Schools and hobby programmers want a first robot that costs little, sits in a palm and runs on an ordinary desk. We need a small programmable bug-like robot in two units: a driving base, and a stick-shaped controller that plugs on top. The controller also has to work in the hand without the base, and with accessories that users already own.

Pupils will write the programs, so the robot must do something visible with every command: go forward and back, slide sideways, and turn on the spot. It must be possible to cut the motors' power by hand, whatever the program does. A flat battery in the base must be exchangeable in class without tools.

The robot is used indoors on dry, smooth, hard surfaces. It will be poked, and plugs will be pushed in and pulled out carelessly. Price matters more than speed or exact steering.

| Item | Target or limit |
|---|---|
| Yearly volume | 5,000 robots |
| Cost | Cheap product |
| Size with controller | At most 65 x 45 x 45 mm (length, width, height) |
| Mass with controller and battery | At most 60 g |
| Base supply | 3.7 V, rechargeable, exchangeable |
| Running time | 2 h |
| Thumb on the controller's top | 30 N |
| Push of a USB-C plug | 20 N |
| Pull on a latched Grove plug | 20 N |
| Controller's display | Colour, lit area at least 18 x 9 mm |
| Controller's keys | Three, one of them for power |
| Accessory connection | 8 contacts in a row, 2.54 mm pitch |
| Other sockets on the controller | USB-C; Grove HY2.0, 4 pins at 2.0 mm |

**Design reasoning**

**What the desk and the user ask**

The weight is small: at 49 g, each of four feet carries 0.049 × 9.81 / 4 = 0.12 N. With a friction coefficient of about 0.4, a foot can push with 0.05 N before it slips. The user's hand is the heavy load. A 30 N thumb is about sixty times the robot's weight, so it sizes the structure, while grip sizes the drive.

**1. Sideways motion without wheels**

- Two wheels and a skid are cheap but cannot slide sideways.
- Three omni-wheels can. With 20 mm wheels in a width of 45 mm, the outer faces of the two side wheels lie at most (22.5 − 10 cos 60°) / sin 60° = 20 mm from the middle. A wheel 8 mm thick leaves 12 mm for its motor and gears, where the battery must also lie.
- I choose four motors that stand on their own bare shafts. Each leans outward at 45 degrees in plan, so its spinning tip pushes diagonally. Four pushes add up to forward, sideways or turning motion.

The price is constant slip. There are no encoders, so distance and heading are only approximate.

**2. The shaft tip replaces a gearbox**

The motor is a 6 x 14 mm coreless type: 3.7 V, 15,000 rpm, 50 mA rated, 70 mA stalled. Its back voltage gives 0.034 N mm rated torque.

- On a 10 mm wheel that is 0.034 / 5 = 0.007 N, far below the grip, so a wheel would need gears.
- The 0.81 mm shaft has a 0.1 mm chamfer and touches the floor at a radius of 0.305 mm. There the motor gives 0.034 / 0.305 = 0.11 N, against 0.05 N of grip. The foot slips before the motor stalls.
- The contact edge runs at 1,571 rad/s × 0.305 mm = 0.48 m/s.

Bronze bushes guide the shaft, and the end cap takes its thrust.

**3. A lean of 28 degrees**

An upright shaft only spins on the spot. At 28 degrees the can's upper corner is at 0.14 + 20.6 cos 28° + 3 sin 28° = 19.7 mm, just under the frame's top at 20 mm. At 20 degrees it would reach 20.5 mm and stand out above the frame, where the leads turn on to the board. The tips stand 39 mm apart each way.

**4. The cell hangs between the legs**

One 16340 cell gives 3.7 V and 700 mAh. On top of the board it would raise the controller's top to at least 21 + 16.6 + 14 = 51.6 mm, which is too high. Between the motors it adds no height and comes out downward by hand. It clears the floor by 20 − 9.7 − 8.3 = 2.0 mm, enough for a desk but not for carpet.

The bought holder has leaf contacts of 16 N and no clip. An estimate gives 10 N to pull the cell out dry and 4 N greasy, against its weight of 0.17 N. The holder has no polarity key, so a transistor blocks a reversed cell.

**5. One frame under one board**

The frame is a 3 mm ABS plate with a window for the holder and four sockets. Each socket holds 6.3 mm of can in a 6.05 mm bore. A ledge stops the can, so the four tips lie in one plane. Glue holds the motors without clamps, but a failed motor then means a new frame.

The FR4 driver board lies on the plate under four M2 x 4 screws. They have only 3 mm of thread, so they are tightened to 3 N cm, about 75 N each, with a threadlocker for plastics. The board carries four motor bridges of 0.8 A. Its slide switch cuts the motors, the logic and the feed to the controller.

**6. The controller slides on**

Two humps beside the board's waist carry the controller 2.5 mm above the board, over the 2 mm screw heads. Their lips guide its sides while it slides forward on to eight right-angle pins. Its underside steps up 2.2 mm at the rear, over the base's switch.

A thumb loads the base most over the rear feet, at x = 19.5 mm; farther back the robot tips. The humps' seats end at 4.3 mm, so the pins hold the front down with 30 × 15.2 / 26.2 = 17 N, about 2 N each.

**7. A slim stick that survives plugs**

Two polycarbonate shells meet 7.2 mm above the underside and snap together with four hooks. PC stands the hooks' strain for a snap, 1.5 × 0.9 × 0.36 / 4.6² = 2.3% against about 4%; the front key bends at 0.9%, and its fatigue must be tested.

- A USB plug's 20 N pushes the board forward. Its header socket meets the front wall after 0.05 mm. Should the socket's joints give way, two lugs at the board's end can stop it: each would take 10 N on about 1.1 x 0.8 mm, or 11 MPa.
- The Grove socket's ears sit in nests. If the solder gave no help, each ear would press on about 0.5 x 2.2 mm with 10 N, or 9 MPa.
- The controller has its own 90 mAh pouch cell. Diodes keep either cell from charging the other.

**8. Processes at 5,000 a year**

The frame, both shells and the side key are injection moulded; this volume repays four moulds, and printing would make the snaps and sliding fits slower and less even. The frame's mould needs two slides for the wedges between sockets and plate. Openings on the shells' seam have sides leaning 3 degrees, so that the mould halves close without rubbing. The motor bores and screw holes are drilled in one jig. The boards are etched and reflowed. Motors, cells, holder, connectors, switches and screen are bought.

**Leads**

Each motor's two 0.5 mm leads rise through the socket, pass a notch in the board's edge and end on pads on top. The pouch cell's two leads go round the controller board's edge to a keyed plug. Nothing they join moves in use.

**Order of assembly**

1. Fit the switch, header and holder to the driver board.
2. Glue the motors into the frame from below, leads first.
3. Lower the board, drive the screws and solder the eight leads.
4. Fit the sockets, switches, foam and screen to the controller board.
5. Tape the pouch cell into the bottom shell, lower the board and connect the plug.
6. Drop in the side keys and snap on the top shell.
7. Slide the controller on and push the cell in from below.

**Service**

- The cell and controller come off by hand.
- A blade in the four pry notches opens the shells.

**Check against the brief**

- Volume, 5,000: moulding and reflow suit it; the hand work must be timed.
- Cost: not costed; must be priced before release.
- Size: met, 56.7 x 40.0 x 37.5 mm over knob, motor cans and controller, of 65 x 45 x 45 mm.
- Mass: met, 49 g of 60 g.
- Motion in all directions: to be tested for drift and tip wear.
- Supply and exchange: met, one 3.7 V cell, no tools.
- Motor cut-off: met by the slide switch.
- Running time, 2 h: to be tested. 700 mAh over 2 h allows 350 mA; the motors take 200 mA at their rated load, leaving 150 mA for both boards. Their 3.3 V rails are laid out for 280 mA, which would empty the cell in 1.5 h, so their average draw must be worked out.
- Thumb, 30 N: to be tested. The frame is the weak spot and, by the sums below, may yield under a thumb at the top's edge.
  - With the thumb over the rear feet, each rear shaft carries 15 N at 2.55 mm: 38 N mm, about 730 MPa. With the thumb 11 mm to one side, one carries 30 × (19.3 + 11) / 38.6 = 24 N and sees 1,170 MPa; hardened 420 steel yields at about 1,400 MPa.
  - Each side rail of the frame then sees about 15 × 11.3 = 170 N mm if the feet slide freely. In a 2 mm plate that would fall on 3.0 mm³ and reach 57 MPa, above ABS's yield of about 40 MPa. The plate is therefore 3 mm thick, which gives 7.0 mm³ and 24 MPa.
  - The feet stand about 8 mm outside the humps' seats and twist the frame as well, with 15 × 8 = 120 N mm on each side. If the rail takes it all, on 11 mm³, the shear is 11 MPa and makes √(24² + 3 × 11²) = 31 MPa with the bending. If the rear bar takes it all, on 2.2 × 3² / 6 = 3.3 mm³, it bends at 36 MPa. Both stay below yield without the board's help, but 24 N on one foot raises them to 50 and 58 MPa, above it, and the sums leave out the screw holes. Rails and rear bar must be strengthened, or the board's share worked out, before release; the rear corners need watching in the test.
  - The top shell's strip between window and front key must be tested too, and the screen's glass. The strip alone, clamped at the side walls, sees 30 × 22 / 8 = 83 N mm on 1.0 mm³, or 83 MPa, above PC's yield of about 60 MPa: thicken it or work out the roof's help.
- USB push, 20 N: shells met at 11 MPa of PC's 60; solder joints to be tested. If the user holds the base instead of the controller, the header's eight pins take the push too: 2.5 N each at 2.6 mm, or 150 MPa, so their brass grade must be checked.
- Grove pull, 20 N: shell met at 9 MPa of 60; solder to be tested. The user must hold the controller, or it slides off the base.
- Display: met, 21.7 x 10.8 mm lit, for 18 x 9 mm.
- Keys: met, one in front and two at the sides; the left one is for power.
- Connections: met, with all three sockets as given; the pin order and fit of users' own accessories must be checked.
- Controller alone: met, with its own cell; its time isn't shown. 90 mAh over 2 h would allow 45 mA, to be compared with its draw.
- Dry, smooth desks: met for clearance, 2.0 mm; carpet is excluded, and grip on dust must be tested.

design.py (build123d, millimetres) builds the pieces and their assembly, and ends with product, the parts list, where each made piece names the folder of its shop programs. Its other words: bodies: what moves as one, the first standing still; joins: how the copies of a body hold; joints: a tree, each at 0 in the pose drawn; flexible: thin and springy; followers: pushed along until they touch; rolls: how it runs on the floor; cables: drawn only; order: each copy with the way it comes from, and how far; show: about six seconds of the product at work; along: threaded on before the wire is fixed; limbs: a latch, tab or flap that bends as part of its piece; yearly: how many are made in a year; spec: the ratings, loads, sizes and flows of such a product; drives: what moves each axis. Part 1 of 2:

FILE: design.py
"""Four-motor shaft-walking robot: a base that stands on its bare motor shafts, and the stick controller that plugs on top."""
import math

from build123d import *


SIDES = (-1, 1)
CORNERS = [(-1, -1), (-1, 1), (1, -1), (1, 1)]  # front left, front right, rear left, rear right; the nose points to -x
UP = (Align.CENTER, Align.CENTER, Align.MIN)
DOWN = (Align.CENTER, Align.CENTER, Align.MAX)
DRAFT = 1
SLOPE = math.tan(math.radians(DRAFT))
SHUT_OFF = 3  # the lean of an opening's sides where the mould's halves shut on each other

# Legs. Lengths along a leg count from the tip of its shaft.
FOOT = 19.5
LEAN = 28
SHAFT_D = 0.81
TIP_CHAMFER = 0.1
CAN_D, CAN_L, CAN_WALL = 6, 14, 0.25
CAN_FACE = 6.6
CAN_END = CAN_FACE + CAN_L
BOSS_D, BOSS_H = 2.4, 0.4
TUBE_D, TUBE_END = 1.9, 16.6
BUSH_D, BUSH_L, BUSH_PLAY = 1.5, 1.4, 0.03
MAGNET_D, MAGNET_FROM = 4.1, 7.4
COIL_D, COIL_WALL = 5.1, 0.35
HUB_FROM, HUB_T = 16.9, 0.6
COMMUTATOR_D, COMMUTATOR_L = 1.5, 1.5
CAP_FROM, CAP_FLOOR = 17.8, 19.4
BRUSH_AT, BRUSH_T = 18.4, 0.1
LEAD_D, LEAD_APART = 0.5, 2.4

# Frame
FRAME_TOP, FRAME_T = 20, 3
NOSE, SHOULDER, TAIL = -29.2, -22.6, 25
FRAME_HALF, WAIST_HALF, FRAME_R = 13.7, 14.6, 2.2
WINDOW_FRONT, WINDOW_REAR, WINDOW_HALF, WINDOW_DRAFT = -24, 22.8, 9.3, 0.6
RELIEF_X, RELIEF_D = -23.2, 1.8
SOLDER_ROOM, SOLDER_ROOM_W = 1, 2.2  # the rebate under the header's solder joints
HUMP_FOOT, HUMP_CROWN, HUMP_H, HUMP_INSIDE = 8, 3, 4.7, 10.5
SOCKET_D, SOCKET_MOUTH, SOCKET_EDGE, SOCKET_NOSE = 9.1, 14.3, 0.9, 1.4
SOCKET_BORE, SOCKET_LEAD_IN, LEAD_WAY_D = 6.05, 0.3, 6.4
LEDGE = 1.8  # from a socket's axis to the ledge that stops the can
SCREW_X, SCREW_Y, SCREW_D, SCREW_L = 19.2, 11.6, 2, 4
SCREWS = [(sx * SCREW_X, sy * SCREW_Y) for sx, sy in CORNERS]

# Driver board
BOARD_T = 1
BOARD_TOP = FRAME_TOP + BOARD_T
BOARD_HALF, NOTCH_HALF, NECK_HALF, TAB_HALF, TAB_OUT = FRAME_HALF, 12.4, 10.2, 4.5, 0.8
NECK_X, NOTCH_X = 6.2, 14.8
SCREW_HOLE = 2.2
PAD_X, PAD_APART, PAD_Y, PAD_HOLE = 11.8, 3, 11, 0.7
LEAD_PADS = [(sx * PAD_X + side * sy * PAD_APART / 2, sy * PAD_Y) for sx, sy in CORNERS for side in (1, -1)]  # red, black
PITCH, PIN, PIN_HOLE = 2.54, 0.64, 1  # 0.1 inch pin header
PIN_ROW = [(k - 3.5) * PITCH for k in range(8)]
HEADER_X, HEADER_BAR, HEADER_REACH, HEADER_TAIL = -23.5, 2.5, 5, 1.8
PROGRAM_HOLES = [((k - 2) * PITCH, 8.8) for k in range(5)]
SWITCH_X, SWITCH_L, SWITCH_W, SWITCH_H, SWITCH_SHEET = 23.5, 8.4, 3.5, 3.5, 0.2
SWITCH_FEET, SWITCH_FOOT_L, SWITCH_FOOT_W = (-2.5, 0, 2.5), 0.8, 0.6  # surface mount, so that no joint lies on the frame's rear bar
SWITCH_PEGS, SWITCH_PEG_D, SWITCH_PEG_L, SWITCH_HOLE = (-3.4, 3.4), 0.8, 0.7, 0.9  # they take the push on the knob
KNOB, KNOB_OUT, KNOB_Z, KNOB_TRAVEL = 1.5, 2.1, 1.9, 2

# Cell holder, a catalogue part for CR123A and 16340 cells: z counts down from the board's underside
HOLDER_L, HOLDER_W, HOLDER_H = 45.2, 18.2, 14.6
TOWER_L, TOWER_W, TOWER_INSIDE = 43.8, 14.1, 17.8
HOLDER_FLOOR, HOLDER_WALL, HOLDER_WALL_H = 1.3, 1.2, 6
GAP_W, GAP_FLOOR = 5.1, 2.4
SLOT_X, SLOT_T, SLOT_W = 19.95, 1.5, 9.2
MOUTH_T, MOUTH_W, MOUTH_H = 1.8, 9.8, 2.2
POCKET_H = 8.5
CRADLE_FROM, CRADLE_W, CRADLE_RIB_L, CRADLE_RIB_T = 9, 12.4, 2.4, 0.5
PLUS_X, PLUS_L, PLUS_W, PLUS_DEPTH = -6, 2.1, 0.6, 0.3
EYE_X, EYE_D, EYE_HOLE = 12.3, 6.5, 3.2
PEGS, PEG_D, PEG_HOLE = [(-16.5, -6.5), (16.5, 6.5)], 1.2, 1.5
CELL_D, CELL_L, CELL_DROP = 16.6, 34.4, 9.7  # 16340 cell; the holder takes 34 to 35 long and up to 17 across
STRIP_T, STRIP_R, TONGUE_W = 0.35, 0.8, 4
CONTACT_X, CONTACT_W, CONTACT_H = 19.7, 9, 14.2  # x of the contact's back
CONTACT_FOOT, OPENING_FROM, OPENING_TO = 0.6, 3.4, 12.2  # its foot is set in the holder's floor; the two legs beside the opening spring with the tongue
CONTACT_TAIL_W, CONTACT_TAIL, CONTACT_HOLE = 1, 1.8, 1.3
# 17 N/mm: 16 N on each end of the cell (13 N on one of 34, 21 N and 1230 MPa on one of 35). It hangs by 10 N of friction when dry and 4 N when greasy, and weighs 0.17 N.
FOLD, NOSE_BEND, NOSE_L, PRELOAD = 163, 55, 1.2, 0.95

# Controller: x counts from its middle, z from its underside
STICK_L, STICK_W, STICK_H, STICK_R = 48.2, 24.6, 14, 3
STICK_X, STICK_Z = 1, 23.5
SEAM, WALL, SKIN, FLOOR, INSIDE_R = 7.2, 1.2, 1, 1.2, 0.4
STEP_X, STEP_H = 15, 2.2
VIEW_X, VIEW_L, VIEW_W, VIEW_R = -8.2, 22.2, 11.3, 0.7  # 0.25 all round the lit area of 21.7 x 10.8
TAB_FROM, TAB_TO, TAB_W, TAB_R, TAB_SLOT = 8.8, 18, 14.5, 1.6, 0.6
TAB_GAP = 0.1  # between its pip and the switch; the screen's foam lifts the top shell by CATCH_PLAY more
KEY_W, KEY_H, KEY_R, KEY_Z, KEY_PLAY = 4.5, 6, 0.4, 8.1, 0.2
KEY_NOTCH = KEY_W + 0.6  # at the seam; it narrows toward both ends of the key
KEY_GAP, KEY_TRAVEL = 0.1, 0.2  # the free way of a side key, then the stroke of a switch
KEY_PROUD, KEY_SUNK, KEY_BACK = 0.4, 1.1, 2.3
KEY_EAR, FLANGE_BELOW, FLANGE_ABOVE, FLANGE_PLAY = 1, 2, 4.7, 0.1
KEYS = [(14.5, -1), (-4, 1)]  # x and side
SILL_L, SILL_T, SILL_TOP = 7, 0.6, 5.6  # inside the wall, round the root of the right key's notch
PRY_X, PRY_L, PRY_H, PRY_DEPTH = (-16.4, 3.8), 3.8, 0.8, 0.7
HOOK_X, HOOK_W, HOOK_T, HOOK_TIP, HOOK_CATCH, BARB, CATCH_PLAY = (-9.4, 6.2), 3, 0.9, 1.6, 2.6, 0.4, 0.05
CATCH_SLOPE = math.tan(math.radians(40))  # a hook lets go at about 13 N, so that the shells part at the pry notches
HOOK_Y = STICK_W / 2 - WALL - 0.5  # the back of a hook's arm
POST_X, POST_Y, POST_D = (-10.8, 10.6, 19.8), 8.4, 1.4  # under the board; the middle pair bears the front key
RIB_X, RIB_T, RIB_PLAY, RIB_LAP = (-19.5, 0.4, 9.2, 19.4), 1.2, 0.15, 0.8  # beside and over the board's edges
LUG_Y, LUG_W = 8.2, 1.2
LAMP_Y, LAMP_W, LAMP_TOP, SOUND_Y, SOUND_W = 2.2, 3.6, 10.4, -2, 1.2
MAIN_Z, MAIN_T = 8.1, 0.8
MAIN_TOP = MAIN_Z + MAIN_T
MAIN_L, MAIN_W, MAIN_HEAD_W, MAIN_HEAD_X, MAIN_TAB_W, MAIN_TAB_X = 43.2, 18.2, 20.6, -11.6, 13.8, 22.6
USB_W, USB_H, USB_L, USB_X = 8.94, 3.16, 7.35, 24.1  # USB Type-C receptacle, mouth 8.34 x 2.56; a plug's body stops 0.45 before it, clear of the Grove socket
USB_ORIGIN, USB_PEGS, USB_PEG_HOLE = USB_X - 3.675, (-2.605, 2.89), 0.65  # its land pattern
MIC_AT, MIC_PORT, MIC_HOLE = (-19.6, -1.7), -0.77, 0.5
GROVE_W, GROVE_H, GROVE_L, GROVE_X, GROVE_EAR = 10.4, 5.4, 6.8, 24.5, 0.8  # Grove HY2.0, 4 pins
EAR_X, EAR_L, EAR_H, EAR_NOTCH = -3.5, 3, 3.3, 0.5  # the socket's ears, from its mouth, and the notches in the wall before them
GROVE_TAB_L, GROVE_TAB_W, GROVE_TAB_T = 1.8, 0.8, 0.2  # a solder tab on each ear
NEST_WALL, NEST_TOP, NEST_PLAY = 1.2, 7, 0.1  # round each ear
NEST_W = GROVE_W + 2 * (GROVE_EAR + NEST_PLAY)
GROVE_PINS, GROVE_PIN, GROVE_PIN_Z, GROVE_TAIL = [(k - 1.5) * 2 for k in range(4)], 0.5, -2.2, 2.6
PLUG_X, PLUG_L, PLUG_W, PLUG_H = -22.85, 9.8, 20.4, 2.5  # socket for the 0.1 inch header
PLUG_TAIL_X, PLUG_DEPTH = PLUG_X + PLUG_L - PLUG_H / 2, 6
PLUG_PLAY, PLUG_LIP, BACKSTOP_T, BACKSTOP_H = 0.05, 0.5, 1.2, 3.6  # it lies between the wall's lips and a rib, which also shields the pouch cell
PLUG_Z, PLUG_GRIP = FLOOR + PLUG_H / 2, 0.04
SCREEN_X, SCREEN_L, SCREEN_W, SCREEN_T = -7, 28, 13.5, 1.5  # 0.96 inch module
SCREEN_Z = STICK_H - SKIN - SCREEN_T
GUIDE_Y, GUIDE_T, GUIDE_H, GUIDE_PLAY = 4.6, 1.1, 2, 0.1  # two rails and four stops centre the screen under its window, and the rails stiffen the shell beside it
BRIDGE_W, BRIDGE_H = 2.4, 0.3
FLEX_W, FLEX_T, FLEX_FOOT = 6.4, 0.1, 3.5
FOAM_L, FOAM_W = 2.6, 2.4
FOAMS = [(SCREEN_X + sx * 12.4, sy * 5.3) for sx, sy in CORNERS]
TACT_X, TACT_BODY, TACT_H = 10.6, (3.2, 4.2, 1.9), 2.5
EDGE_BODY, EDGE_OUT = (3.5, 2.9, 1.35), 0.65
EDGE_Y = STICK_W / 2 - KEY_BACK - KEY_GAP - EDGE_OUT - EDGE_BODY[1] / 2
POUCH_X, POUCH_L, POUCH_W, POUCH_T, POUCH_GUARD = -11.75, 26.5, 15, 3, 4.5  # 301525 pouch cell
JACK_AT, JACK_BODY, JACK_PLUG, JACK_PITCH = (12.8, 5.8), (4.2, 4.3, 1.4), (2.8, 3.2, 1.1), 1.2  # JST ACH, 2 pins, for the pouch cell
JACK_NECK, POUCH_LEAD_D = 2.2, 0.6


def leg(sx, sy, floor=0):
    """The plane at the tip of one shaft; its z runs up the leg."""
    lean = math.radians(LEAN)
    up = Vector(-sx * math.sin(lean) / math.sqrt(2), -sy * math.sin(lean) / math.sqrt(2), math.cos(lean))
    lift = (SHAFT_D / 2 - TIP_CHAMFER) * math.sin(lean)
    return Plane((sx * FOOT, sy * FOOT, floor + lift), x_dir=Vector(1, 0, 0) - up * up.X, z_dir=up)


def notch(plane, middle, width, rim, end, r=0, draft=DRAFT):
    """A drafted notch in a shell's wall, from its rim to the height end."""
    half, way = width / 2, math.copysign(1, end - rim)
    narrow = half - abs(end - rim) * math.tan(math.radians(draft))
    with BuildSketch(plane) as sketch:
        Polygon((middle - half, rim), (middle + half, rim), (middle + narrow, end), (middle - narrow, end), align=None)
        if r:
            fillet(sketch.vertices().group_by(Axis.Y)[-1 if way > 0 else 0], r)
    return sketch.sketch


def ring(outer, inner, start, end):
    """The section of a sleeve, to be revolved about z."""
    with BuildSketch(Plane.XZ) as sketch:
        with Locations((inner / 2, start)):
            Rectangle((outer - inner) / 2, end - start, align=Align.MIN)
    return sketch.sketch


# ---------------------------------------------------------------- base


def socket_form(sx, sy):
    plane = leg(sx, sy, -FRAME_TOP)
    with BuildPart() as socket:
        with Locations(plane.offset(SOCKET_MOUTH)):
            Cone(SOCKET_D / 2 - SOCKET_EDGE, SOCKET_D / 2, SOCKET_NOSE, align=UP)
        with Locations(plane.offset(SOCKET_MOUTH + SOCKET_NOSE)):
            Cylinder(SOCKET_D / 2, CAN_L, align=UP)
        split(bisect_by=Plane.XY, keep=Keep.BOTTOM)
    return socket.part


def lead_way(sx, sy):
    """The opening above a motor's end cap; on the holder's side it leaves a ledge."""
    end = leg(sx, sy, -FRAME_TOP).offset(CAN_END - 0.1)
    with BuildPart() as way:
        with BuildSketch(end):
            Circle(LEAD_WAY_D / 2)
            with Locations((0, -sy * (LEDGE + CAN_D / 2))):
                Rectangle(2 * CAN_D, CAN_D, mode=Mode.SUBTRACT)
        extrude(amount=CAN_D, dir=(0, 0, 1))
    return way.part


def solder_room():
    """A rebate in the plate's top, under the header's solder joints."""
    with BuildPart() as room:
        with BuildSketch():
            with Locations((HEADER_X, 0)):
                SlotCenterToCenter(PIN_ROW[-1] - PIN_ROW[0], SOLDER_ROOM_W, rotation=90)
        extrude(amount=-SOLDER_ROOM, taper=DRAFT)
    return room.part


def make_frame():
    with BuildPart() as frame:
        with BuildSketch() as plate:
            with BuildLine():
                ThreePointArc((SHOULDER, FRAME_HALF), (NOSE, 0), (SHOULDER, -FRAME_HALF))
                Polyline((SHOULDER, -FRAME_HALF), (TAIL, -FRAME_HALF), (TAIL, FRAME_HALF), (SHOULDER, FRAME_HALF))
            make_face()
            fillet(plate.vertices(), FRAME_R)
        extrude(amount=-FRAME_T)
        # the waist swells into a hump on each side; the controller lies on its seat, between the lips
        seat, lip = STICK_Z - FRAME_TOP, STICK_W / 2 + 0.1
        with BuildPart(mode=Mode.PRIVATE) as hump:
            with BuildSketch(Plane.YZ) as section:
                Polygon((HUMP_INSIDE, -FRAME_T), (WAIST_HALF, -FRAME_T), (WAIST_HALF, 0), (WAIST_HALF - 0.7, HUMP_H), (lip + 0.1, HUMP_H), (lip, seat),
                        (HUMP_INSIDE + 0.1, seat), (HUMP_INSIDE, 0), align=None)
                fillet(section.vertices().group_by(Axis.Y)[0].sort_by(Axis.X)[-1], 1.9)
                fillet(section.vertices().group_by(Axis.Y)[-1].sort_by(Axis.X)[-1], 1.6)
            extrude(amount=PAD_X, both=True)
            with BuildSketch(Plane.XZ):
                for sx in SIDES:
                    Polygon((sx * PAD_X, 0), (sx * HUMP_FOOT, 0), (sx * HUMP_CROWN, HUMP_H), (sx * PAD_X, HUMP_H), align=None)
            extrude(amount=-WAIST_HALF, mode=Mode.SUBTRACT)
            flanks = [face for face in hump.faces() if abs(face.normal_at().X) > 0.5 and face.normal_at().Z > 0.5]
            fillet([edge for face in flanks for edge in face.edges() if edge.bounding_box().min.Y > lip + 0.05], 1.2)
            with BuildSketch():
                for sx in SIDES:
                    Polygon((sx * (NECK_X - 0.8), HUMP_INSIDE - 0.5), (sx * (NECK_X + 3.8), WAIST_HALF + 0.5), (sx * PAD_X, HUMP_INSIDE - 0.5), align=None)
            extrude(amount=HUMP_H, mode=Mode.SUBTRACT)
        add([hump.part, hump.part.mirror(Plane.XZ)])
        for sx, sy in CORNERS:
            add(socket_form(sx, sy))
        for sx, sy in CORNERS:
            plane, r = leg(sx, sy, -FRAME_TOP), SOCKET_BORE / 2
            with BuildSketch(Plane(plane.origin, x_dir=plane.x_dir, z_dir=-plane.y_dir)):  # drilled: a lead-in that takes the bead of glue, the bore, and the cone that stops the can
                Polygon((0, SOCKET_MOUTH), (r + SOCKET_LEAD_IN, SOCKET_MOUTH), (r, SOCKET_MOUTH + SOCKET_LEAD_IN), (r, CAN_END), (0, CAN_END + r / math.tan(math.radians(59))), align=None)
            revolve(axis=Axis(plane.origin, plane.z_dir), mode=Mode.SUBTRACT)
            add(lead_way(sx, sy), mode=Mode.SUBTRACT)
        with BuildSketch():
            with Locations(((WINDOW_FRONT + WINDOW_REAR) / 2, 0)):
                Rectangle(WINDOW_REAR - WINDOW_FRONT, 2 * WINDOW_HALF)
        extrude(amount=-CAN_L, taper=-WINDOW_DRAFT, mode=Mode.SUBTRACT)
        with Locations(*[(RELIEF_X, side * WINDOW_HALF) for side in SIDES]):
            Cylinder(RELIEF_D / 2, FRAME_T, align=DOWN, mode=Mode.SUBTRACT)  # room for the header's outer pins
        add(solder_room(), mode=Mode.SUBTRACT)
        with Locations(*SCREWS):
            Cylinder(SCREW_D / 2, FRAME_T, align=DOWN, mode=Mode.SUBTRACT)  # M2
    return frame.part


def driver_outline():
    side = [(SHOULDER - 0.4, BOARD_HALF), (-NOTCH_X - 1.2, BOARD_HALF), (-NOTCH_X, NOTCH_HALF), (-NECK_X - 2, NOTCH_HALF), (-NECK_X, NECK_HALF), (NECK_X, NECK_HALF),
            (NECK_X + 2, NOTCH_HALF), (NOTCH_X, NOTCH_HALF), (NOTCH_X + 1.2, BOARD_HALF), (TAIL, BOARD_HALF), (TAIL, TAB_HALF + TAB_OUT), (TAIL + TAB_OUT, TAB_HALF)]
    other = [(x, -y) for x, y in reversed(side)]
    with BuildSketch() as outline:
        with BuildLine():
            Polyline(*side, *other)
            ThreePointArc(other[-1], (NOSE, 0), side[0])
        make_face()
        corners = [v for v in outline.vertices() if abs(v.Y) > BOARD_HALF - 0.1 and abs(v.X) > SCREW_X]
        bends = [v for v in outline.vertices() if v not in corners]
        fillet(corners, FRAME_R)
        fillet([v for v in outline.vertices() if any(v.distance_to(b) < 0.01 for b in bends)], 1)
    return outline.sketch


def make_driver_board():
    with BuildPart() as board:
        extrude(driver_outline(), amount=BOARD_T)
        for places, d in ((SCREWS, SCREW_HOLE), (LEAD_PADS, PAD_HOLE), (PEGS, PEG_HOLE), (PROGRAM_HOLES, PAD_HOLE), ([(HEADER_X, y) for y in PIN_ROW], PIN_HOLE),
                          ([(SWITCH_X, y) for y in SWITCH_PEGS], SWITCH_HOLE), ([(side * (CONTACT_X - STRIP_T / 2), 0) for side in SIDES], CONTACT_HOLE)):
            with Locations(*places):
                Hole(d / 2)
    return board.part


def tower_pockets():
    with BuildPart() as pockets:
        with BuildSketch():  # the towers are cored from behind
            with Locations(*[(sx * (SLOT_X + 0.2), sy * 6.7) for sx, sy in CORNERS]):
                RectangleRounded(2.2, 2.2, 0.5)
        extrude(amount=-POCKET_H, taper=2 * DRAFT)
    return pockets.part


def make_cell_holder():
    with BuildPart() as holder:
        wall_half = HOLDER_W / 2 - HOLDER_WALL_H * SLOPE
        with BuildSketch(Plane.YZ):
            Polygon((-HOLDER_W / 2, 0), (-wall_half, -HOLDER_WALL_H), (-TOWER_W / 2, -HOLDER_H), (TOWER_W / 2, -HOLDER_H), (wall_half, -HOLDER_WALL_H), (HOLDER_W / 2, 0), align=None)
        extrude(amount=HOLDER_L / 2, both=True)
        with BuildSketch(Plane.XZ):  # a tower at each end, low walls between
            inside = TOWER_INSIDE + (HOLDER_H - HOLDER_WALL_H) * SLOPE
            Polygon((-HOLDER_L / 2, 0), (-TOWER_L / 2, -HOLDER_H), (-inside, -HOLDER_H), (-TOWER_INSIDE, -HOLDER_WALL_H),
                    (TOWER_INSIDE, -HOLDER_WALL_H), (inside, -HOLDER_H), (TOWER_L / 2, -HOLDER_H), (HOLDER_L / 2, 0), align=None)
        extrude(amount=HOLDER_W, both=True, mode=Mode.INTERSECT)
        with BuildPart(mode=Mode.PRIVATE) as well:
            with BuildSketch(Plane.XY.offset(-HOLDER_WALL_H)):
                Rectangle(2 * TOWER_INSIDE, 2 * (wall_half - HOLDER_WALL))
            extrude(amount=HOLDER_WALL_H - HOLDER_FLOOR, taper=DRAFT)
            with BuildSketch(Plane.YZ.offset(CRADLE_FROM), mode=Mode.PRIVATE) as cradle:
                Trapezoid(CRADLE_W, HOLDER_WALL_H, 90 - 2 * DRAFT, rotation=180, align=(Align.CENTER, Align.MIN))
                with Locations((0, -CELL_DROP)):
                    Circle(CELL_D / 2, mode=Mode.SUBTRACT)
            with BuildPart(mode=Mode.PRIVATE) as saddle:
                extrude(cradle.sketch, amount=TOWER_INSIDE - CRADLE_FROM)
                with BuildSketch(Plane.YZ.offset(EYE_X)):  # a short rib on each flank
                    Rectangle(CRADLE_W + 2 * CRADLE_RIB_T, HOLDER_WALL_H, align=(Align.CENTER, Align.MAX))
                    with Locations((0, -CELL_DROP)):
                        Circle(CELL_D / 2, mode=Mode.SUBTRACT)
                extrude(amount=CRADLE_RIB_L / 2, both=True)
                with Locations((EYE_X, 0)):
                    Cylinder(EYE_D / 2, HOLDER_H, align=DOWN, mode=Mode.SUBTRACT)
                with Locations((CRADLE_FROM, 0)):
                    Box(EYE_D / 2, EYE_D * 0.7, HOLDER_H, align=DOWN, mode=Mode.SUBTRACT)
            add([saddle.part, saddle.part.mirror(Plane.YZ)], mode=Mode.SUBTRACT)
        add(well.part, mode=Mode.SUBTRACT)
        for side in SIDES:
            with BuildSketch(Plane.XY.offset(-GAP_FLOOR)):  # gap for the contact's tongue, and the slot in which its legs spring
                with Locations((side * (SLOT_X + 0.5), 0)):
                    Rectangle(6.2, GAP_W - 0.3)
                with Locations((side * SLOT_X, 0)):
                    Rectangle(SLOT_T, SLOT_W)
            extrude(amount=GAP_FLOOR - HOLDER_H, taper=-0.6, mode=Mode.SUBTRACT)
            with BuildSketch(Plane.XY.offset(MOUTH_H - HOLDER_H)):
                with Locations((side * SLOT_X, 0)):
                    Rectangle(MOUTH_T, MOUTH_W)
            extrude(amount=-MOUTH_H, taper=-DRAFT, mode=Mode.SUBTRACT)
            with Locations((side * (CONTACT_X - STRIP_T / 2), 0, -GAP_FLOOR)):
                Box(STRIP_T, CONTACT_W, GAP_FLOOR - CONTACT_FOOT, align=UP, mode=Mode.SUBTRACT)
                Box(STRIP_T, CONTACT_TAIL_W, GAP_FLOOR, align=UP, mode=Mode.SUBTRACT)
            with Locations((side * EYE_X, 0)):
                Cylinder(EYE_HOLE / 2, HOLDER_FLOOR, align=DOWN, mode=Mode.SUBTRACT)
        add(tower_pockets(), mode=Mode.SUBTRACT)
        with Locations((PLUS_X, 0, -HOLDER_FLOOR)):  # the plus end
            Box(PLUS_L, PLUS_W, PLUS_DEPTH, align=UP, mode=Mode.SUBTRACT)
            Box(PLUS_W, PLUS_L, PLUS_DEPTH, align=UP, mode=Mode.SUBTRACT)
        with Locations(*PEGS):
            Cone(PEG_D / 2, PEG_D / 2 - 0.05, BOARD_T - 0.1, align=UP)
    return holder.part


def tongue_length():
    """The straight part of a contact's tongue, such that its nose stands PRELOAD inside the cell's end."""
    slant, mid = math.radians(180 - FOLD), STRIP_R + STRIP_T / 2
    reach = CONTACT_X - CELL_L / 2 + PRELOAD - STRIP_T
    return (reach - mid * (1 + math.cos(slant)) - mid * (1 - math.cos(slant))) / math.sin(slant)


def contact_plate():
    """The back of a contact: the solder tail, the foot, two legs and the bar from which the tongue folds."""
    fold_z = STRIP_R + STRIP_T - CONTACT_H
    with BuildSketch(Plane.YZ) as plate:
        with Locations((0, -CONTACT_FOOT)):
            Rectangle(CONTACT_W, CONTACT_H - CONTACT_FOOT, align=(Align.CENTER, Align.MAX))
        fillet(plate.vertices().group_by(Axis.Y)[0], STRIP_T)
        with Locations((0, CONTACT_TAIL)):
            Rectangle(CONTACT_TAIL_W, CONTACT_TAIL + CONTACT_FOOT, align=(Align.CENTER, Align.MAX))
        fillet(plate.vertices().group_by(Axis.Y)[-1], STRIP_T)
        with Locations((0, fold_z)):
            Rectangle(TONGUE_W + 2 * STRIP_T, 2, align=(Align.CENTER, Align.MAX), mode=Mode.SUBTRACT)
        with Locations((0, -(OPENING_FROM + OPENING_TO) / 2)):
            RectangleRounded(TONGUE_W, OPENING_TO - OPENING_FROM, STRIP_R, mode=Mode.SUBTRACT)
    return plate.sketch


def make_cell_contact():
    """Its back lies on x = 0 and its tongue springs toward -x."""
    mid, fold_z = STRIP_R + STRIP_T / 2, STRIP_R + STRIP_T - CONTACT_H
    with BuildPart() as contact:
        extrude(contact_plate(), amount=STRIP_T, dir=(-1, 0, 0))
        with BuildLine(Plane.XZ) as path:
            JernArc((-STRIP_T / 2, fold_z), (0, -1), mid, -FOLD)
        with BuildLine() as rest:
            tongue = Line(path.line @ 1, path.line @ 1 + (path.line % 1) * tongue_length())
            turn = (tongue % 1).rotate(Axis.Y, NOSE_BEND)
            chord = (tongue % 1 + turn).normalized() * 2 * mid * math.sin(math.radians(NOSE_BEND / 2))
            bend = TangentArc(tongue @ 1, tongue @ 1 + chord, tangent=tongue % 1)
            Line(bend @ 1, bend @ 1 + turn * NOSE_L)
        with BuildSketch(Plane.XY.offset(fold_z)):
            with Locations((-STRIP_T / 2, 0)):
                Rectangle(STRIP_T, TONGUE_W)
        sweep(path=Wire([*path.edges(), *rest.edges()]))
    return contact.part


def make_cell():
    """Plus end on z = 0."""
    with BuildPart() as cell:
        with BuildSketch(Plane.XZ) as section:
            with Locations((0, 0.8)):
                Rectangle(CELL_D / 2, CELL_L - 1, align=Align.MIN)
            fillet(section.vertices().group_by(Axis.X)[-1], 0.8)
            with Locations((CELL_D / 2 + 1.6, 3.6)):
                Circle(2, mode=Mode.SUBTRACT)  # crimp groove under the sleeve
        revolve(axis=Axis.Z)
    return cell.part


def make_cell_button():
    with BuildPart() as button:
        Cylinder(3, 0.8, align=UP)
        fillet(button.edges().group_by(Axis.Z)[0], 0.4)
    return button.part


def make_cell_base():
    with BuildPart() as base:
        with Locations((0, 0, CELL_L)):
            Cylinder(5.5, 0.2, align=DOWN)
    return base.part


def make_screw():
    with BuildPart() as screw:  # ISO 4762 M2
        Cylinder(1.9, 2, align=UP)
        fillet(screw.edges().group_by(Axis.Z)[-1], 0.2)
        Cylinder(SCREW_D / 2, SCREW_L, align=DOWN)
        chamfer(screw.edges().group_by(Axis.Z)[0], 0.24)
        with BuildSketch(Plane.XY.offset(2)):
            RegularPolygon(0.75, 6, major_radius=False)
        extrude(amount=-1.1, mode=Mode.SUBTRACT)
    return screw.part


def make_header_bar():
    with BuildPart() as bar:
        with BuildSketch():
            with Locations(*[(0, y) for y in PIN_ROW]):
                RectangleRounded(HEADER_BAR, PITCH + 0.1, 0.5)
                Rectangle(PIN, PIN, mode=Mode.SUBTRACT)
        extrude(amount=HEADER_BAR - 0.1)
    return bar.part


def make_header_pin():
    high = STICK_Z + PLUG_Z - BOARD_TOP
    with BuildPart() as pin:
        with BuildLine(Plane.XZ) as path:
            FilletPolyline((0, -HEADER_TAIL), (0, high), (HEADER_REACH, high), radius=0.5)
        with BuildSketch(Plane.XY.offset(-HEADER_TAIL)):
            Rectangle(PIN, PIN)
        sweep(path=path.line)
        chamfer(pin.faces().sort_by(Axis.X)[-1].edges(), 0.15)
    return pin.part


def make_switch_case():
    with BuildPart() as case:
        Box(SWITCH_W - SWITCH_SHEET, SWITCH_L - 2 * SWITCH_SHEET, SWITCH_H - SWITCH_SHEET, align=UP)
        with Locations((0.1, 0, KNOB_Z)):
            Box(1.7, 4 + KNOB_TRAVEL, 2.1, mode=Mode.SUBTRACT)
        with Locations((SWITCH_W / 2, 0, KNOB_Z)):
            Box(2, KNOB + KNOB_TRAVEL, KNOB + 0.1, mode=Mode.SUBTRACT)
        with Locations(*[((SWITCH_SHEET - SWITCH_W) / 2, y) for y in SWITCH_FEET]):
            Box(SWITCH_FOOT_L, SWITCH_FOOT_W, 0.3, align=(Align.MAX, Align.CENTER, Align.MIN))
        with Locations(*[(0, y) for y in SWITCH_PEGS]):
            Cylinder(SWITCH_PEG_D / 2, SWITCH_PEG_L, align=DOWN)
    return case.part


def make_switch_shell():
    face = (SWITCH_W - SWITCH_SHEET) / 2
    with BuildPart() as shell:
        Box(2 * face, SWITCH_L, SWITCH_H, align=UP)
        fillet(shell.edges().filter_by(Axis.X).group_by(Axis.Z)[-1], 0.3)
        with Locations(*[(face, side * (SWITCH_L / 2 - 1), KNOB_Z) for side in SIDES]):
            Box(2 * SWITCH_SHEET, 2, 1.6)  # claws, folded over the front
        Box(2 * face, SWITCH_L - 2 * SWITCH_SHEET, SWITCH_H - SWITCH_SHEET, align=UP, mode=Mode.SUBTRACT)
        with Locations(*[(sx * face, sy * SWITCH_L / 2, SWITCH_H) for sx, sy in CORNERS]):
            Box(1, 1.4, 1.2, mode=Mode.SUBTRACT)
    return shell.part


def make_switch_knob():
    with BuildPart() as knob:
        with Locations((0.1, 0, KNOB_Z)):
            Box(1.6, 4, 2)
            Box(SWITCH_W / 2 + KNOB_OUT, KNOB, KNOB, align=(Align.MIN, Align.CENTER, Align.CENTER))
    return knob.part


def make_solder_bead():
    with BuildPart() as bead:
        with Locations((0, 0, -0.1)):
            Sphere(1)
        split(bisect_by=Plane.XY)
        Cylinder(PAD_HOLE / 2, BOARD_T, align=DOWN)
    return bead.part


# ---------------------------------------------------------------- coreless motor, about the tip of its shaft


def make_motor_can():
    with BuildPart() as can:
        with Locations((0, 0, CAN_FACE)):
            Cylinder(CAN_D / 2, CAN_L, align=UP)
        fillet(can.edges().group_by(Axis.Z)[0], 0.5)
        with Locations((0, 0, CAN_FACE + 2 * CAN_WALL)):
            Cylinder(CAN_D / 2 - CAN_WALL, CAN_L, align=UP, mode=Mode.SUBTRACT)
        with Locations((0, 0, CAN_FACE)):
            Cylinder(BOSS_D / 2, BOSS_H, align=DOWN)
        fillet(can.edges().group_by(Axis.Z)[0], 0.15)
        Hole(TUBE_D / 2)
    return can.part


def make_motor_tube():
    with BuildPart() as tube:
        revolve(ring(TUBE_D, BUSH_D, CAN_FACE - BOSS_H, TUBE_END), Axis.Z)
    return tube.part


def make_motor_bush():
    with BuildPart() as bush:
        revolve(ring(BUSH_D, SHAFT_D + BUSH_PLAY, 0, BUSH_L), Axis.Z)
    return bush.part


def make_motor_magnet():
    with BuildPart() as magnet:
        revolve(ring(MAGNET_D, TUBE_D, MAGNET_FROM, TUBE_END), Axis.Z)
    return magnet.part


def make_motor_cap():
    with BuildPart() as cap:
        revolve(ring(CAN_D - 2 * CAN_WALL, CAN_D - 1.5, CAP_FROM, CAP_FLOOR), Axis.Z)
        with Locations((0, 0, CAP_FLOOR)):
            Cylinder(CAN_D / 2 - CAN_WALL, CAN_END - CAP_FLOOR, align=UP)  # its floor is the shaft's thrust seat
    return cap.part


def make_motor_brush():
    with BuildPart() as brush:
        with Locations((-0.8, COMMUTATOR_D / 2, BRUSH_AT - 0.3)):
            Box(2.4, BRUSH_T, 0.6, align=Align.MIN)
        with Locations((1.2, COMMUTATOR_D / 2, BRUSH_AT)):
            Box(0.4, BRUSH_T, CAP_FLOOR - BRUSH_AT, align=Align.MIN)
    return brush.part


def make_motor_shaft():
    with BuildPart() as shaft:
        Cylinder(SHAFT_D / 2, CAP_FLOOR, align=UP)
        chamfer(shaft.edges().filter_by(GeomType.CIRCLE), TIP_CHAMFER)
    return shaft.part


def make_motor_winding():
    with BuildPart() as winding:
        revolve(ring(COIL_D, COIL_D - 2 * COIL_WALL, MAGNET_FROM, HUB_FROM + HUB_T), Axis.Z)
    return winding.part


def make_motor_commutator():
    with BuildPart() as commutator:
        revolve(ring(COIL_D - 2 * COIL_WALL, SHAFT_D, HUB_FROM, HUB_FROM + HUB_T), Axis.Z)
        revolve(ring(COMMUTATOR_D, SHAFT_D, HUB_FROM + HUB_T, HUB_FROM + HUB_T + COMMUTATOR_L), Axis.Z)
        with Locations((0, 0, HUB_FROM + HUB_T)):
            with PolarLocations(COMMUTATOR_D / 2, 3):
                Box(0.3, 0.1, COMMUTATOR_L, align=UP, mode=Mode.SUBTRACT)  # three segments
    return commutator.part


# ---------------------------------------------------------------- controller


def shell_plan(inset):
    with BuildSketch(Plane.XY.offset(SEAM)) as plan:
        RectangleRounded(STICK_L - 2 * inset, STICK_W - 2 * inset, STICK_R - inset)
    return plan.sketch


def side_wall(side):
    """The plane through the middle of a long wall, with x along the controller and y up."""
    return Plane.XZ.offset(-side * (STICK_W - WALL) / 2)


def end_wall(end):
    return Plane.YZ.offset(end * (STICK_L - WALL) / 2)


def rim_notch(plane, middle, width, end, r=0):
    """An opening in a shell's rim, of that width at the seam."""
    return notch(plane, middle, width, SEAM, end, r, SHUT_OFF)


def top_notches():
    """For the side keys, the USB and Grove sockets, the lamps and the microphone."""
    return [*[rim_notch(side_wall(side), x, KEY_NOTCH, KEY_Z + KEY_H / 2 + KEY_PLAY, KEY_R) for x, side in KEYS],
            rim_notch(end_wall(1), 0, USB_W + 0.7, MAIN_TOP + USB_H + 0.2, 1.4),
            rim_notch(end_wall(1), 0, GROVE_W + 0.4, MAIN_Z + 0.1),
            rim_notch(end_wall(-1), LAMP_Y, LAMP_W, LAMP_TOP, 0.5),
            rim_notch(end_wall(-1), SOUND_Y, SOUND_W, MAIN_Z)]


def top_form():
    with BuildPart() as form:
        extrude(shell_plan(0), amount=STICK_H - SEAM, taper=DRAFT)
        fillet(form.edges().group_by(Axis.Z)[-1], 1)
    return form.part


def screen_guide(length):
    """A rib under the ceiling, with a lead-in; the screen's edge lies on x = 0."""
    with BuildPart() as guide:
        with BuildSketch():
            with Locations((GUIDE_PLAY + GUIDE_T / 2, 0)):
                Rectangle(GUIDE_T, length)
        extrude(amount=-GUIDE_H, taper=DRAFT)
        chamfer(guide.edges().group_by(Axis.Z)[0].sort_by(Axis.X)[0], 0.6)
    return guide.part


def make_top_shell():
    ceiling, inner = STICK_H - SKIN, STICK_W / 2 - WALL
    with BuildPart() as shell:
        add(top_form())
        with BuildPart(mode=Mode.PRIVATE) as room:
            extrude(shell_plan(WALL), amount=ceiling - SEAM, taper=DRAFT)
            fillet(room.edges().group_by(Axis.Z)[-1], INSIDE_R)
        add(room.part, mode=Mode.SUBTRACT)
        with BuildSketch(Plane.XY.offset(ceiling)):  # window for the screen
            with Locations((VIEW_X, 0)):
                RectangleRounded(VIEW_L, VIEW_W, 0.3)
        extrude(amount=SKIN, mode=Mode.SUBTRACT)
        fillet(shell.faces().sort_by(Axis.Z)[-1].inner_wires()[0].edges(), VIEW_R)
        with BuildSketch(Plane.XY.offset(ceiling)):  # a low rib over the screen's ledge stiffens the bridge that a thumb presses
            with Locations((SCREEN_X + SCREEN_L / 2 - BRIDGE_W / 2, 0)):
                Rectangle(BRIDGE_W, STICK_W - 2 * WALL)
        extrude(amount=-BRIDGE_H, taper=20)
        rail, stop = screen_guide(SCREEN_L), screen_guide(GUIDE_T)
        with Locations(*[Location((SCREEN_X, side * SCREEN_W / 2, ceiling), 90 * side) for side in SIDES]):
            add(rail)
        with Locations(*[Location((SCREEN_X + sx * SCREEN_L / 2, sy * GUIDE_Y, ceiling), 90 - 90 * sx) for sx, sy in CORNERS]):
            add(stop)
        with BuildSketch(Plane.XY.offset(ceiling)):  # the front key is a tab, freed on three sides
            with BuildLine():
                FilletPolyline((TAB_TO, -TAB_W / 2), (TAB_FROM, -TAB_W / 2), (TAB_FROM, TAB_W / 2), (TAB_TO, TAB_W / 2), radius=TAB_R)
                offset(amount=TAB_SLOT / 2)
            make_face()
        extrude(amount=SKIN, mode=Mode.SUBTRACT)
        with Locations((TACT_X, 0, ceiling)):
            Cone(0.7, 0.8, ceiling - MAIN_TOP - TACT_H - TAB_GAP, align=DOWN)
        for outline in top_notches():
            extrude(outline, amount=WALL, both=True, mode=Mode.SUBTRACT)
        for side in SIDES:
            back, front = HOOK_Y, HOOK_Y - HOOK_T
            hook = [(front - 0.2, ceiling), (inner + 0.2, ceiling), (inner + 0.2, SEAM), (back, SEAM), (back, HOOK_CATCH + BARB * CATCH_SLOPE), (back + BARB, HOOK_CATCH),
                    (back + BARB, HOOK_CATCH - 0.25), (back, HOOK_TIP), (front, HOOK_TIP)]
            for x in HOOK_X:
                with BuildPart(mode=Mode.PRIVATE) as arm:
                    with BuildSketch(Plane.YZ.offset(x)):
                        Polygon(*[(side * y, z) for y, z in hook], align=None)
                    extrude(amount=HOOK_W, both=True)
                    extrude(notch(side_wall(side), x, HOOK_W + 0.2, ceiling, HOOK_TIP), amount=HOOK_W, both=True, mode=Mode.INTERSECT)
                add(arm.part)
            with BuildSketch(Plane.XY.offset(ceiling)):  # lugs that line the shells up and stop the board against the push and pull of plugs
                with Locations(*[(end * (STICK_L / 2 - WALL - 0.5), side * LUG_Y) for end in SIDES]):
                    Rectangle(1.2, LUG_W)
            extrude(amount=SEAM - ceiling, taper=0.6)
            with BuildSketch(Plane.XY.offset(SEAM)):
                with Locations(*[(end * (STICK_L / 2 - WALL - 0.55), side * LUG_Y) for end in SIDES]):
                    Rectangle(0.9, LUG_W - 0.2)
            extrude(amount=-1, taper=5)
            for x in RIB_X:  # stepped ribs centre the board, keep it down and take the push of the side keys
                edge, over = (MAIN_HEAD_W if x < MAIN_HEAD_X else MAIN_W) / 2 + RIB_PLAY, MAIN_TOP + RIB_PLAY
                outline = [(edge - RIB_LAP - 0.1, ceiling), (inner + 0.2, ceiling), (inner + 0.2, SEAM), (edge + 0.4, SEAM), (edge, MAIN_Z), (edge, over), (edge - RIB_LAP, over)]
                with BuildPart(mode=Mode.PRIVATE) as rib:
                    with BuildSketch(Plane.YZ.offset(x)):
                        Polygon(*[(side * y, z) for y, z in outline], align=None)
                    extrude(amount=RIB_T, both=True)
                    extrude(notch(side_wall(side), x, RIB_T, ceiling, SEAM), amount=HOOK_W + 1, both=True, mode=Mode.INTERSECT)
                add(rib.part)
    return shell.part


def step(lift):
    """The rise of the underside over the base's switch."""
    start = STEP_X - lift * math.tan(math.radians(22.5))
    with BuildSketch(Plane.XZ) as sketch:
        Polygon((start - 1, lift - 1), (STICK_L, lift - 1), (STICK_L, lift + STEP_H), (start + STEP_H, lift + STEP_H), align=None)
    return sketch.sketch


def lower_rim(body, floor):
    """The edges round a stepped underside."""
    return [e for e in body.edges() if e.bounding_box().max.Z < floor + STEP_H + 0.1 and (abs(e.center().Y) > 1 or abs(e.center().X) > STICK_L / 2 - 2)]


def bottom_form():
    with BuildPart() as form:
        extrude(shell_plan(0), amount=-SEAM, taper=DRAFT)
        extrude(step(0), amount=STICK_W, both=True, mode=Mode.SUBTRACT)
        fillet(lower_rim(form, 0), 0.6)
    return form.part


def bottom_notches():
    """For the side keys, the Grove socket, its ears and a prying blade; each with its depth to both sides of its plane."""
    return [*[(rim_notch(side_wall(side), x, KEY_NOTCH, KEY_Z - KEY_H / 2 - KEY_PLAY, KEY_R), WALL) for x, side in KEYS],
            (rim_notch(Plane.YZ.offset(GROVE_X - GROVE_L / 2 - 0.2), 0, GROVE_W + 0.7, STEP_H), GROVE_L / 2),
            (rim_notch(Plane.YZ.offset(STICK_L / 2), 0, NEST_W + 0.2, KEY_Z - 3.6), EAR_NOTCH),
            *[(rim_notch(Plane.XZ.offset(-side * STICK_W / 2), x, PRY_L, SEAM - PRY_H), PRY_DEPTH) for side in SIDES for x in PRY_X]]


def catches():
    """The room under each catch, which widens down through the floor; its sloping roof holds the barb."""
    roof = [(y, HOOK_CATCH + CATCH_PLAY + (BARB - y) * CATCH_SLOPE) for y in (0.5, 0)]
    top = roof[-1][1]
    section = [(-0.7, 0), (0.5, 0), *roof, (top * math.tan(math.radians(SHUT_OFF)) - 0.7, top)]
    with BuildPart() as pockets:
        for x in HOOK_X:
            extrude(notch(Plane.XZ, x, HOOK_W + 0.4, 0, top, draft=SHUT_OFF), amount=STICK_W / 2, both=True)
        with BuildSketch(Plane.YZ):
            for side in SIDES:
                Polygon(*[(side * (HOOK_Y + y), z) for y, z in section[::side]], align=None)
        extrude(amount=STICK_L / 2, both=True, mode=Mode.INTERSECT)
    return pockets.part


def plug_window(depth):
    """The header's pins pass through it; its lips keep the socket in."""
    with BuildPart() as window:
        with BuildSketch(Plane.YZ.offset(PLUG_X + 1)):
            with Locations((0, PLUG_Z)):
                Rectangle(PLUG_W - 2 * PLUG_LIP, PLUG_H - 2 * PLUG_LIP)
        extrude(amount=-depth, taper=-DRAFT)
    return window.part


def make_bottom_shell():
    with BuildPart() as shell:
        add(bottom_form())
        with BuildPart(mode=Mode.PRIVATE) as room:
            extrude(shell_plan(WALL), amount=FLOOR - SEAM, taper=DRAFT)
            extrude(step(FLOOR), amount=STICK_W, both=True, mode=Mode.SUBTRACT)
            fillet(lower_rim(room, FLOOR), INSIDE_R)
        add(room.part, mode=Mode.SUBTRACT)
        with BuildSketch(Plane.XY.offset(FLOOR)):  # a sill makes up for the right key's notch, where a thumb bends the shell most
            x, side = KEYS[1]
            with Locations((x, side * (STICK_W / 2 - WALL))):
                SlotOverall(SILL_L, 2 * SILL_T)
        extrude(amount=SILL_TOP - FLOOR, taper=DRAFT)
        # the Grove socket's ears drop into two nests, which back up its solder tabs
        ears_x = GROVE_X + EAR_X
        with BuildSketch(Plane.XY.offset(FLOOR + STEP_H)):
            with Locations((ears_x, 0)):
                Rectangle(EAR_L + 2 * (NEST_PLAY + NEST_WALL), NEST_W + 2 * NEST_WALL)
        extrude(amount=NEST_TOP - FLOOR - STEP_H, taper=DRAFT)
        with BuildSketch(Plane.XY.offset(MAIN_Z - EAR_H - NEST_PLAY)):
            with Locations((ears_x, 0)):
                Rectangle(EAR_L + 2 * NEST_PLAY, NEST_W)
        extrude(amount=EAR_H, taper=-2 * DRAFT, mode=Mode.SUBTRACT)
        for outline, depth in bottom_notches():
            extrude(outline, amount=depth, both=True, mode=Mode.SUBTRACT)
        # the header socket drops in between the front wall and a rib, which take the pull and the push of plugging
        with BuildSketch(Plane.XY.offset(FLOOR)):
            with Locations((PLUG_X + PLUG_L / 2, 0)):
                Rectangle(PLUG_L + 2 * PLUG_PLAY, PLUG_W + 4 * PLUG_PLAY)
        extrude(amount=SEAM, taper=-0.6, mode=Mode.SUBTRACT)
        with BuildPart(mode=Mode.PRIVATE) as backstop:
            with BuildSketch(Plane.XY.offset(FLOOR)):
                with Locations((PLUG_X + PLUG_L + PLUG_PLAY + BACKSTOP_T / 2, 0)):
                    Rectangle(BACKSTOP_T, PLUG_W - 2 * PLUG_LIP)
            extrude(amount=BACKSTOP_H, taper=DRAFT)
            chamfer(backstop.edges().group_by(Axis.Z)[-1].sort_by(Axis.X)[0], 0.3)
        add(backstop.part)
        for side in SIDES:
            catch = [(HOOK_Y + 0.04, HOOK_CATCH - 0.2), (HOOK_Y + 0.7, HOOK_CATCH - 0.2), (HOOK_Y + 0.7, SEAM - 1.2), (HOOK_Y + 0.07, HOOK_CATCH + 1.4)]
            for x in HOOK_X:
                with BuildSketch(Plane.YZ.offset(x)):
                    Polygon(*[(side * y, z) for y, z in catch], align=None)
                extrude(amount=HOOK_W / 2, both=True)
            for x in POST_X:
                floor = FLOOR + STEP_H * (x > STEP_X)
                with Locations((x, side * POST_Y, floor)):
                    Cone(POST_D / 2, POST_D / 2 - 0.1, MAIN_Z - floor, align=UP)
        add([plug_window(2 * PLUG_H), catches()], mode=Mode.SUBTRACT)
    return shell.part


def make_side_key():
    """The wall's outer face lies on z = 0; z points out of the controller and y up."""
    with BuildPart() as key:
        with BuildSketch(Plane.XY.offset(-KEY_BACK)):
            RectangleRounded(KEY_W, KEY_H, KEY_R)
        extrude(amount=KEY_BACK + KEY_PROUD, taper=DRAFT)
        with BuildSketch(Plane.YZ):
            Polygon((-KEY_H / 4, KEY_PROUD), (KEY_H / 2, -KEY_SUNK), (KEY_H / 2, KEY_PROUD), align=None)
        extrude(amount=KEY_W, both=True, mode=Mode.SUBTRACT)
        fillet(key.edges().filter_by(Axis.X).group_by(Axis.Z)[-1].sort_by(Axis.Y)[-1], 3)
        with BuildPart(mode=Mode.PRIVATE) as flange:  # behind the wall; the key rocks about its top edge, and its switch lies under the board, near the proud end
            with BuildSketch(Plane((0, (FLANGE_ABOVE - FLANGE_BELOW) / 2, -KEY_BACK))):
                RectangleRounded(KEY_W + 2 * KEY_EAR, FLANGE_BELOW + FLANGE_ABOVE, 0.6)
            extrude(amount=KEY_BACK - WALL - FLANGE_PLAY, taper=2 * DRAFT)
            with BuildSketch(Plane.YZ):  # lead-in for the top shell
                face = -WALL - FLANGE_PLAY
                Polygon((FLANGE_ABOVE - 0.4, face), (FLANGE_ABOVE, face - 0.2), (FLANGE_ABOVE, face), align=None)
            extrude(amount=KEY_W, both=True, mode=Mode.SUBTRACT)
        add(flange.part)
    return key.part


def main_outline():
    side = [(-MAIN_L / 2, MAIN_HEAD_W / 2), (MAIN_HEAD_X - 1, MAIN_HEAD_W / 2), (MAIN_HEAD_X, MAIN_W / 2), (MAIN_L / 2, MAIN_W / 2), (MAIN_L / 2, MAIN_TAB_W / 2 + 0.6), (MAIN_TAB_X, MAIN_TAB_W / 2)]
    with BuildSketch() as outline:
        Polygon(*side, *[(x, -y) for x, y in reversed(side)], align=None)
        fillet(outline.vertices(), 0.8)
    return outline.sketch

def make_controller_board():
    with BuildPart() as board:
        extrude(main_outline(), amount=MAIN_T)
        with Locations(*[(PLUG_TAIL_X, y) for y in PIN_ROW]):
            Hole(PIN_HOLE / 2)
        with Locations(*[(USB_ORIGIN + USB_PEGS[0], side * USB_PEGS[1]) for side in SIDES]):
            Hole(USB_PEG_HOLE / 2)
        with Locations((MIC_AT[0], MIC_AT[1] + MIC_PORT)):
            Hole(MIC_HOLE / 2)
    return board.part


def make_usb_shell():
    """Mouth on x = 0, standing on the board at z = 0."""
    with BuildPart() as shell:
        with BuildSketch(Plane.YZ):
            with Locations((0, USB_H / 2)):
                RectangleRounded(USB_W, USB_H, 1.4)
                RectangleRounded(USB_W - 0.6, USB_H - 0.6, 1.1, mode=Mode.SUBTRACT)
        extrude(amount=-USB_L)
        with Locations(*[(x, side * (USB_W / 2 - 0.1), 0) for x in (-2.6, -6.4) for side in SIDES]):
            Box(1.2, 0.2, USB_H / 2, align=UP)  # solder feet
    return shell.part


def make_usb_tongue():
    with BuildPart() as tongue:
        with BuildSketch(Plane.YZ.offset(-USB_L)):
            with Locations((0, USB_H / 2)):
                RectangleRounded(USB_W - 0.6, USB_H - 0.6, 1.1)
        extrude(amount=USB_L - 6.2)
        with Locations((-USB_L, 0, USB_H / 2)):
            Box(USB_L - 1.2, 6.69, 0.7, align=(Align.MIN, Align.CENTER, Align.CENTER))
    return tongue.part


def make_grove_tab():
    """Its foot lies under the board at z = 0 and points to +y; its blade is set in the socket's ear."""
    with BuildPart() as tab:
        with Locations((0, -GROVE_EAR / 2, 0)):
            Box(GROVE_TAB_L, GROVE_EAR / 2 + GROVE_TAB_W, GROVE_TAB_T, align=(Align.CENTER, Align.MIN, Align.MAX))
            Box(GROVE_TAB_L, GROVE_TAB_T, EAR_H - 0.8, align=(Align.CENTER, Align.MIN, Align.MAX))
    return tab.part


def make_grove_socket():
    """Mouth on x = 0, hanging under the board at z = 0."""
    back = (Align.MAX, Align.CENTER, Align.MAX)
    with BuildPart() as socket:
        Box(GROVE_L, GROVE_W, GROVE_H, align=back)
        with Locations((EAR_X, 0, 0)):
            Box(EAR_L, GROVE_W + 2 * GROVE_EAR, EAR_H, align=DOWN)
        for side in SIDES:
            with Locations(Location((EAR_X, side * (GROVE_W / 2 + GROVE_EAR), 0), 90 - 90 * side)):
                add(make_grove_tab(), mode=Mode.SUBTRACT)
        with Locations((0, 0, -1)):
            Box(GROVE_L - 1.2, GROVE_W - 1.4, GROVE_H - 1.8, align=back, mode=Mode.SUBTRACT)
            Box(GROVE_L - 2.2, GROVE_W - 4.2, GROVE_H, align=back, mode=Mode.SUBTRACT)  # way for the plug's latch
        with Locations(*[(-GROVE_L, y, GROVE_PIN_Z) for y in GROVE_PINS]):
            Box(3, GROVE_PIN, GROVE_PIN, mode=Mode.SUBTRACT)
        with BuildSketch(Plane.XZ):  # lead-in under the board's edge
            Polygon((0, -0.5), (0, -1), (-0.5, -1), align=None)
        extrude(amount=GROVE_W / 2 - 0.7, both=True, mode=Mode.SUBTRACT)
    return socket.part


def make_grove_pin():
    with BuildPart() as pin:
        with BuildLine(Plane.XZ) as path:
            FilletPolyline((-GROVE_L - GROVE_TAIL, -GROVE_PIN / 2), (-GROVE_L - 0.8, -GROVE_PIN / 2), (-GROVE_L - 0.8, GROVE_PIN_Z), (-2.6, GROVE_PIN_Z), radius=0.4)
        with BuildSketch(Plane.YZ.offset(-GROVE_L - GROVE_TAIL)):
            Rectangle(GROVE_PIN, GROVE_PIN, align=(Align.CENTER, Align.MAX))
        sweep(path=path.line)
        chamfer(pin.faces().sort_by(Axis.X)[-1].edges(), 0.12)
    return pin.part


def make_header_socket():
    """Mouth on x = 0, the pins' axes on z = 0. Its riser carries the tails and stands on the board's underside."""
    with BuildPart() as socket:
        Box(PLUG_L, PLUG_W, PLUG_H, align=(Align.MIN, Align.CENTER, Align.CENTER))
        with Locations((PLUG_TAIL_X - PLUG_X, 0, 0)):
            Box(PLUG_H, PLUG_W, MAIN_Z - PLUG_Z, align=UP)
        with BuildSketch(Plane.YZ):
            with Locations(*[(y, 0) for y in PIN_ROW]):
                Rectangle(PIN - PLUG_GRIP, PIN)
        extrude(amount=PLUG_DEPTH, mode=Mode.SUBTRACT)
        chamfer([e for wire in socket.faces().sort_by(Axis.X)[0].inner_wires() for e in wire.edges()], 0.4)
        tail = make_socket_tail()
        with Locations(*[(0, y) for y in PIN_ROW]):
            add(tail, mode=Mode.SUBTRACT)
    return socket.part


def make_socket_tail():
    start, bend, top = PLUG_DEPTH, PLUG_TAIL_X - PLUG_X, MAIN_TOP + 0.7 - PLUG_Z
    with BuildPart() as tail:
        with BuildLine(Plane.XZ) as path:
            FilletPolyline((start, 0), (bend, 0), (bend, top), radius=0.5)
        with BuildSketch(Plane.YZ.offset(start)):
            Rectangle(PIN, 0.4)
        sweep(path=path.line)
    return tail.part


def make_screen():
    with BuildPart() as screen:
        Box(SCREEN_L, SCREEN_W, SCREEN_T, align=UP)
        with Locations((SCREEN_L / 2, 0, SCREEN_T)):
            Box(5, SCREEN_W, 0.8, mode=Mode.SUBTRACT)  # ledge of the driver chip
    return screen.part


def make_screen_flex():
    """From the screen's end at x = 0 round to the board at z = 0."""
    high = SCREEN_Z - MAIN_TOP + 0.4
    with BuildPart() as flex:
        with BuildLine(Plane.XZ) as path:
            Line((-FLEX_FOOT, FLEX_T / 2), (0, FLEX_T / 2))
            TangentArc((0, FLEX_T / 2), (0, high), tangent=(1, 0))
        with BuildSketch(Plane.YZ.offset(-FLEX_FOOT)):
            Rectangle(FLEX_W, FLEX_T, align=(Align.CENTER, Align.MIN))
        sweep(path=path.line)
    return flex.part


def make_foam_pad():
    with BuildPart() as pad:
        Box(FOAM_L, FOAM_W, SCREEN_Z - MAIN_TOP, align=UP)
    return pad.part


def make_front_switch():
    with BuildPart() as body:
        Box(*TACT_BODY, align=UP)
        with Locations((0, 0, TACT_BODY[2])):
            Hole(1.15, 1)
    return body.part


def make_front_plunger():
    with BuildPart() as plunger:
        with Locations((0, 0, TACT_H)):
            Cylinder(1.1, TACT_H - TACT_BODY[2] + 1 - KEY_TRAVEL, align=DOWN)
    return plunger.part


def make_side_switch():
    """It is pressed from -y."""
    with BuildPart() as body:
        Box(*EDGE_BODY, align=UP)
        with Locations((0, -EDGE_BODY[1] / 2, EDGE_BODY[2] / 2)):
            Box(1.8, 2 * 1.6, 0.9, mode=Mode.SUBTRACT)
    return body.part


def make_side_plunger():
    with BuildPart() as plunger:
        with Locations((0, -EDGE_BODY[1] / 2 - EDGE_OUT, EDGE_BODY[2] / 2)):
            Box(1.7, EDGE_OUT + 1.6 - KEY_TRAVEL, 0.8, align=(Align.CENTER, Align.MIN, Align.CENTER))
    return plunger.part


def make_pouch_cell():
    with BuildPart() as cell:
        Box(POUCH_L - POUCH_GUARD, POUCH_W, POUCH_T, align=(Align.MIN, Align.CENTER, Align.MIN))
        fillet(cell.edges().filter_by(Axis.X), 0.9)
    return cell.part


def make_pouch_guard():
    with BuildPart() as guard:
        with Locations((POUCH_L, 0, POUCH_T / 2)):
            Box(POUCH_GUARD, POUCH_W - 1.5, POUCH_T - 0.3, align=(Align.MAX, Align.CENTER, Align.CENTER))
        fillet(guard.faces().sort_by(Axis.X)[-1].edges(), 0.5)
    return guard.part


def make_pouch_plug():
    """Its leads leave toward +y through a neck, which keys it."""
    with BuildPart() as plug:
        with Locations((0, 0, JACK_BODY[2])):
            Box(*JACK_PLUG, align=DOWN)
            Box(JACK_NECK, JACK_BODY[1] / 2, JACK_PLUG[2], align=(Align.CENTER, Align.MIN, Align.MAX))
    return plug.part


def make_pouch_socket():
    with BuildPart() as socket:
        Box(*JACK_BODY, align=UP)
        with Locations((0, 0, JACK_BODY[2])):
            Box(JACK_PLUG[0] - PLUG_GRIP, JACK_PLUG[1] - PLUG_GRIP, JACK_PLUG[2], align=DOWN, mode=Mode.SUBTRACT)
            chamfer(socket.faces().sort_by(Axis.Z)[-1].inner_wires()[0].edges(), 0.3)
            Box(JACK_NECK + 0.1, JACK_BODY[1], JACK_PLUG[2], align=(Align.CENTER, Align.MIN, Align.MAX), mode=Mode.SUBTRACT)
    return socket.part


LEGS = [leg(sx, sy) for sx, sy in CORNERS]

if __name__ == "__main__":
    stick = Location((STICK_X, 0, STICK_Z))
    deck = stick * Location((0, 0, MAIN_TOP))
    switch = Location((SWITCH_X, 0, BOARD_TOP))
    cell = Location((-CELL_L / 2, 0, FRAME_TOP - CELL_DROP), (0, 90, 0))
    plug = stick * Location((PLUG_X, 0, PLUG_Z))
    legs = [plane.location for plane in LEGS]
    edges = [stick * Location((x, side * EDGE_Y, MAIN_Z), (0, 180, 90 + 90 * side)) for x, side in KEYS]
    screw, bead, contact, pin, tail, grove_pin = make_screw(), make_solder_bead(), make_cell_contact(), make_header_pin(), make_socket_tail(), make_grove_pin()
    can, tube, bush, magnet, cap, brush = make_motor_can(), make_motor_tube(), make_motor_bush(), make_motor_magnet(), make_motor_cap(), make_motor_brush()
    shaft, winding, commutator = make_motor_shaft(), make_motor_winding(), make_motor_commutator()
    key, side_switch, side_plunger, foam, grove_tab = make_side_key(), make_side_switch(), make_side_plunger(), make_foam_pad(), make_grove_tab()
    assembly = Compound(children=[
        Location((0, 0, FRAME_TOP)) * make_frame(),  # Frame-1
        Location((0, 0, FRAME_TOP)) * make_driver_board(),  # Driver board-1
        *[Location((x, y, BOARD_TOP)) * screw for x, y in SCREWS],  # Screw
        *[Location((x, y, BOARD_TOP)) * bead for x, y in LEAD_PADS],  # Solder bead
        Location((0, 0, FRAME_TOP)) * make_cell_holder(),  # Cell holder-1
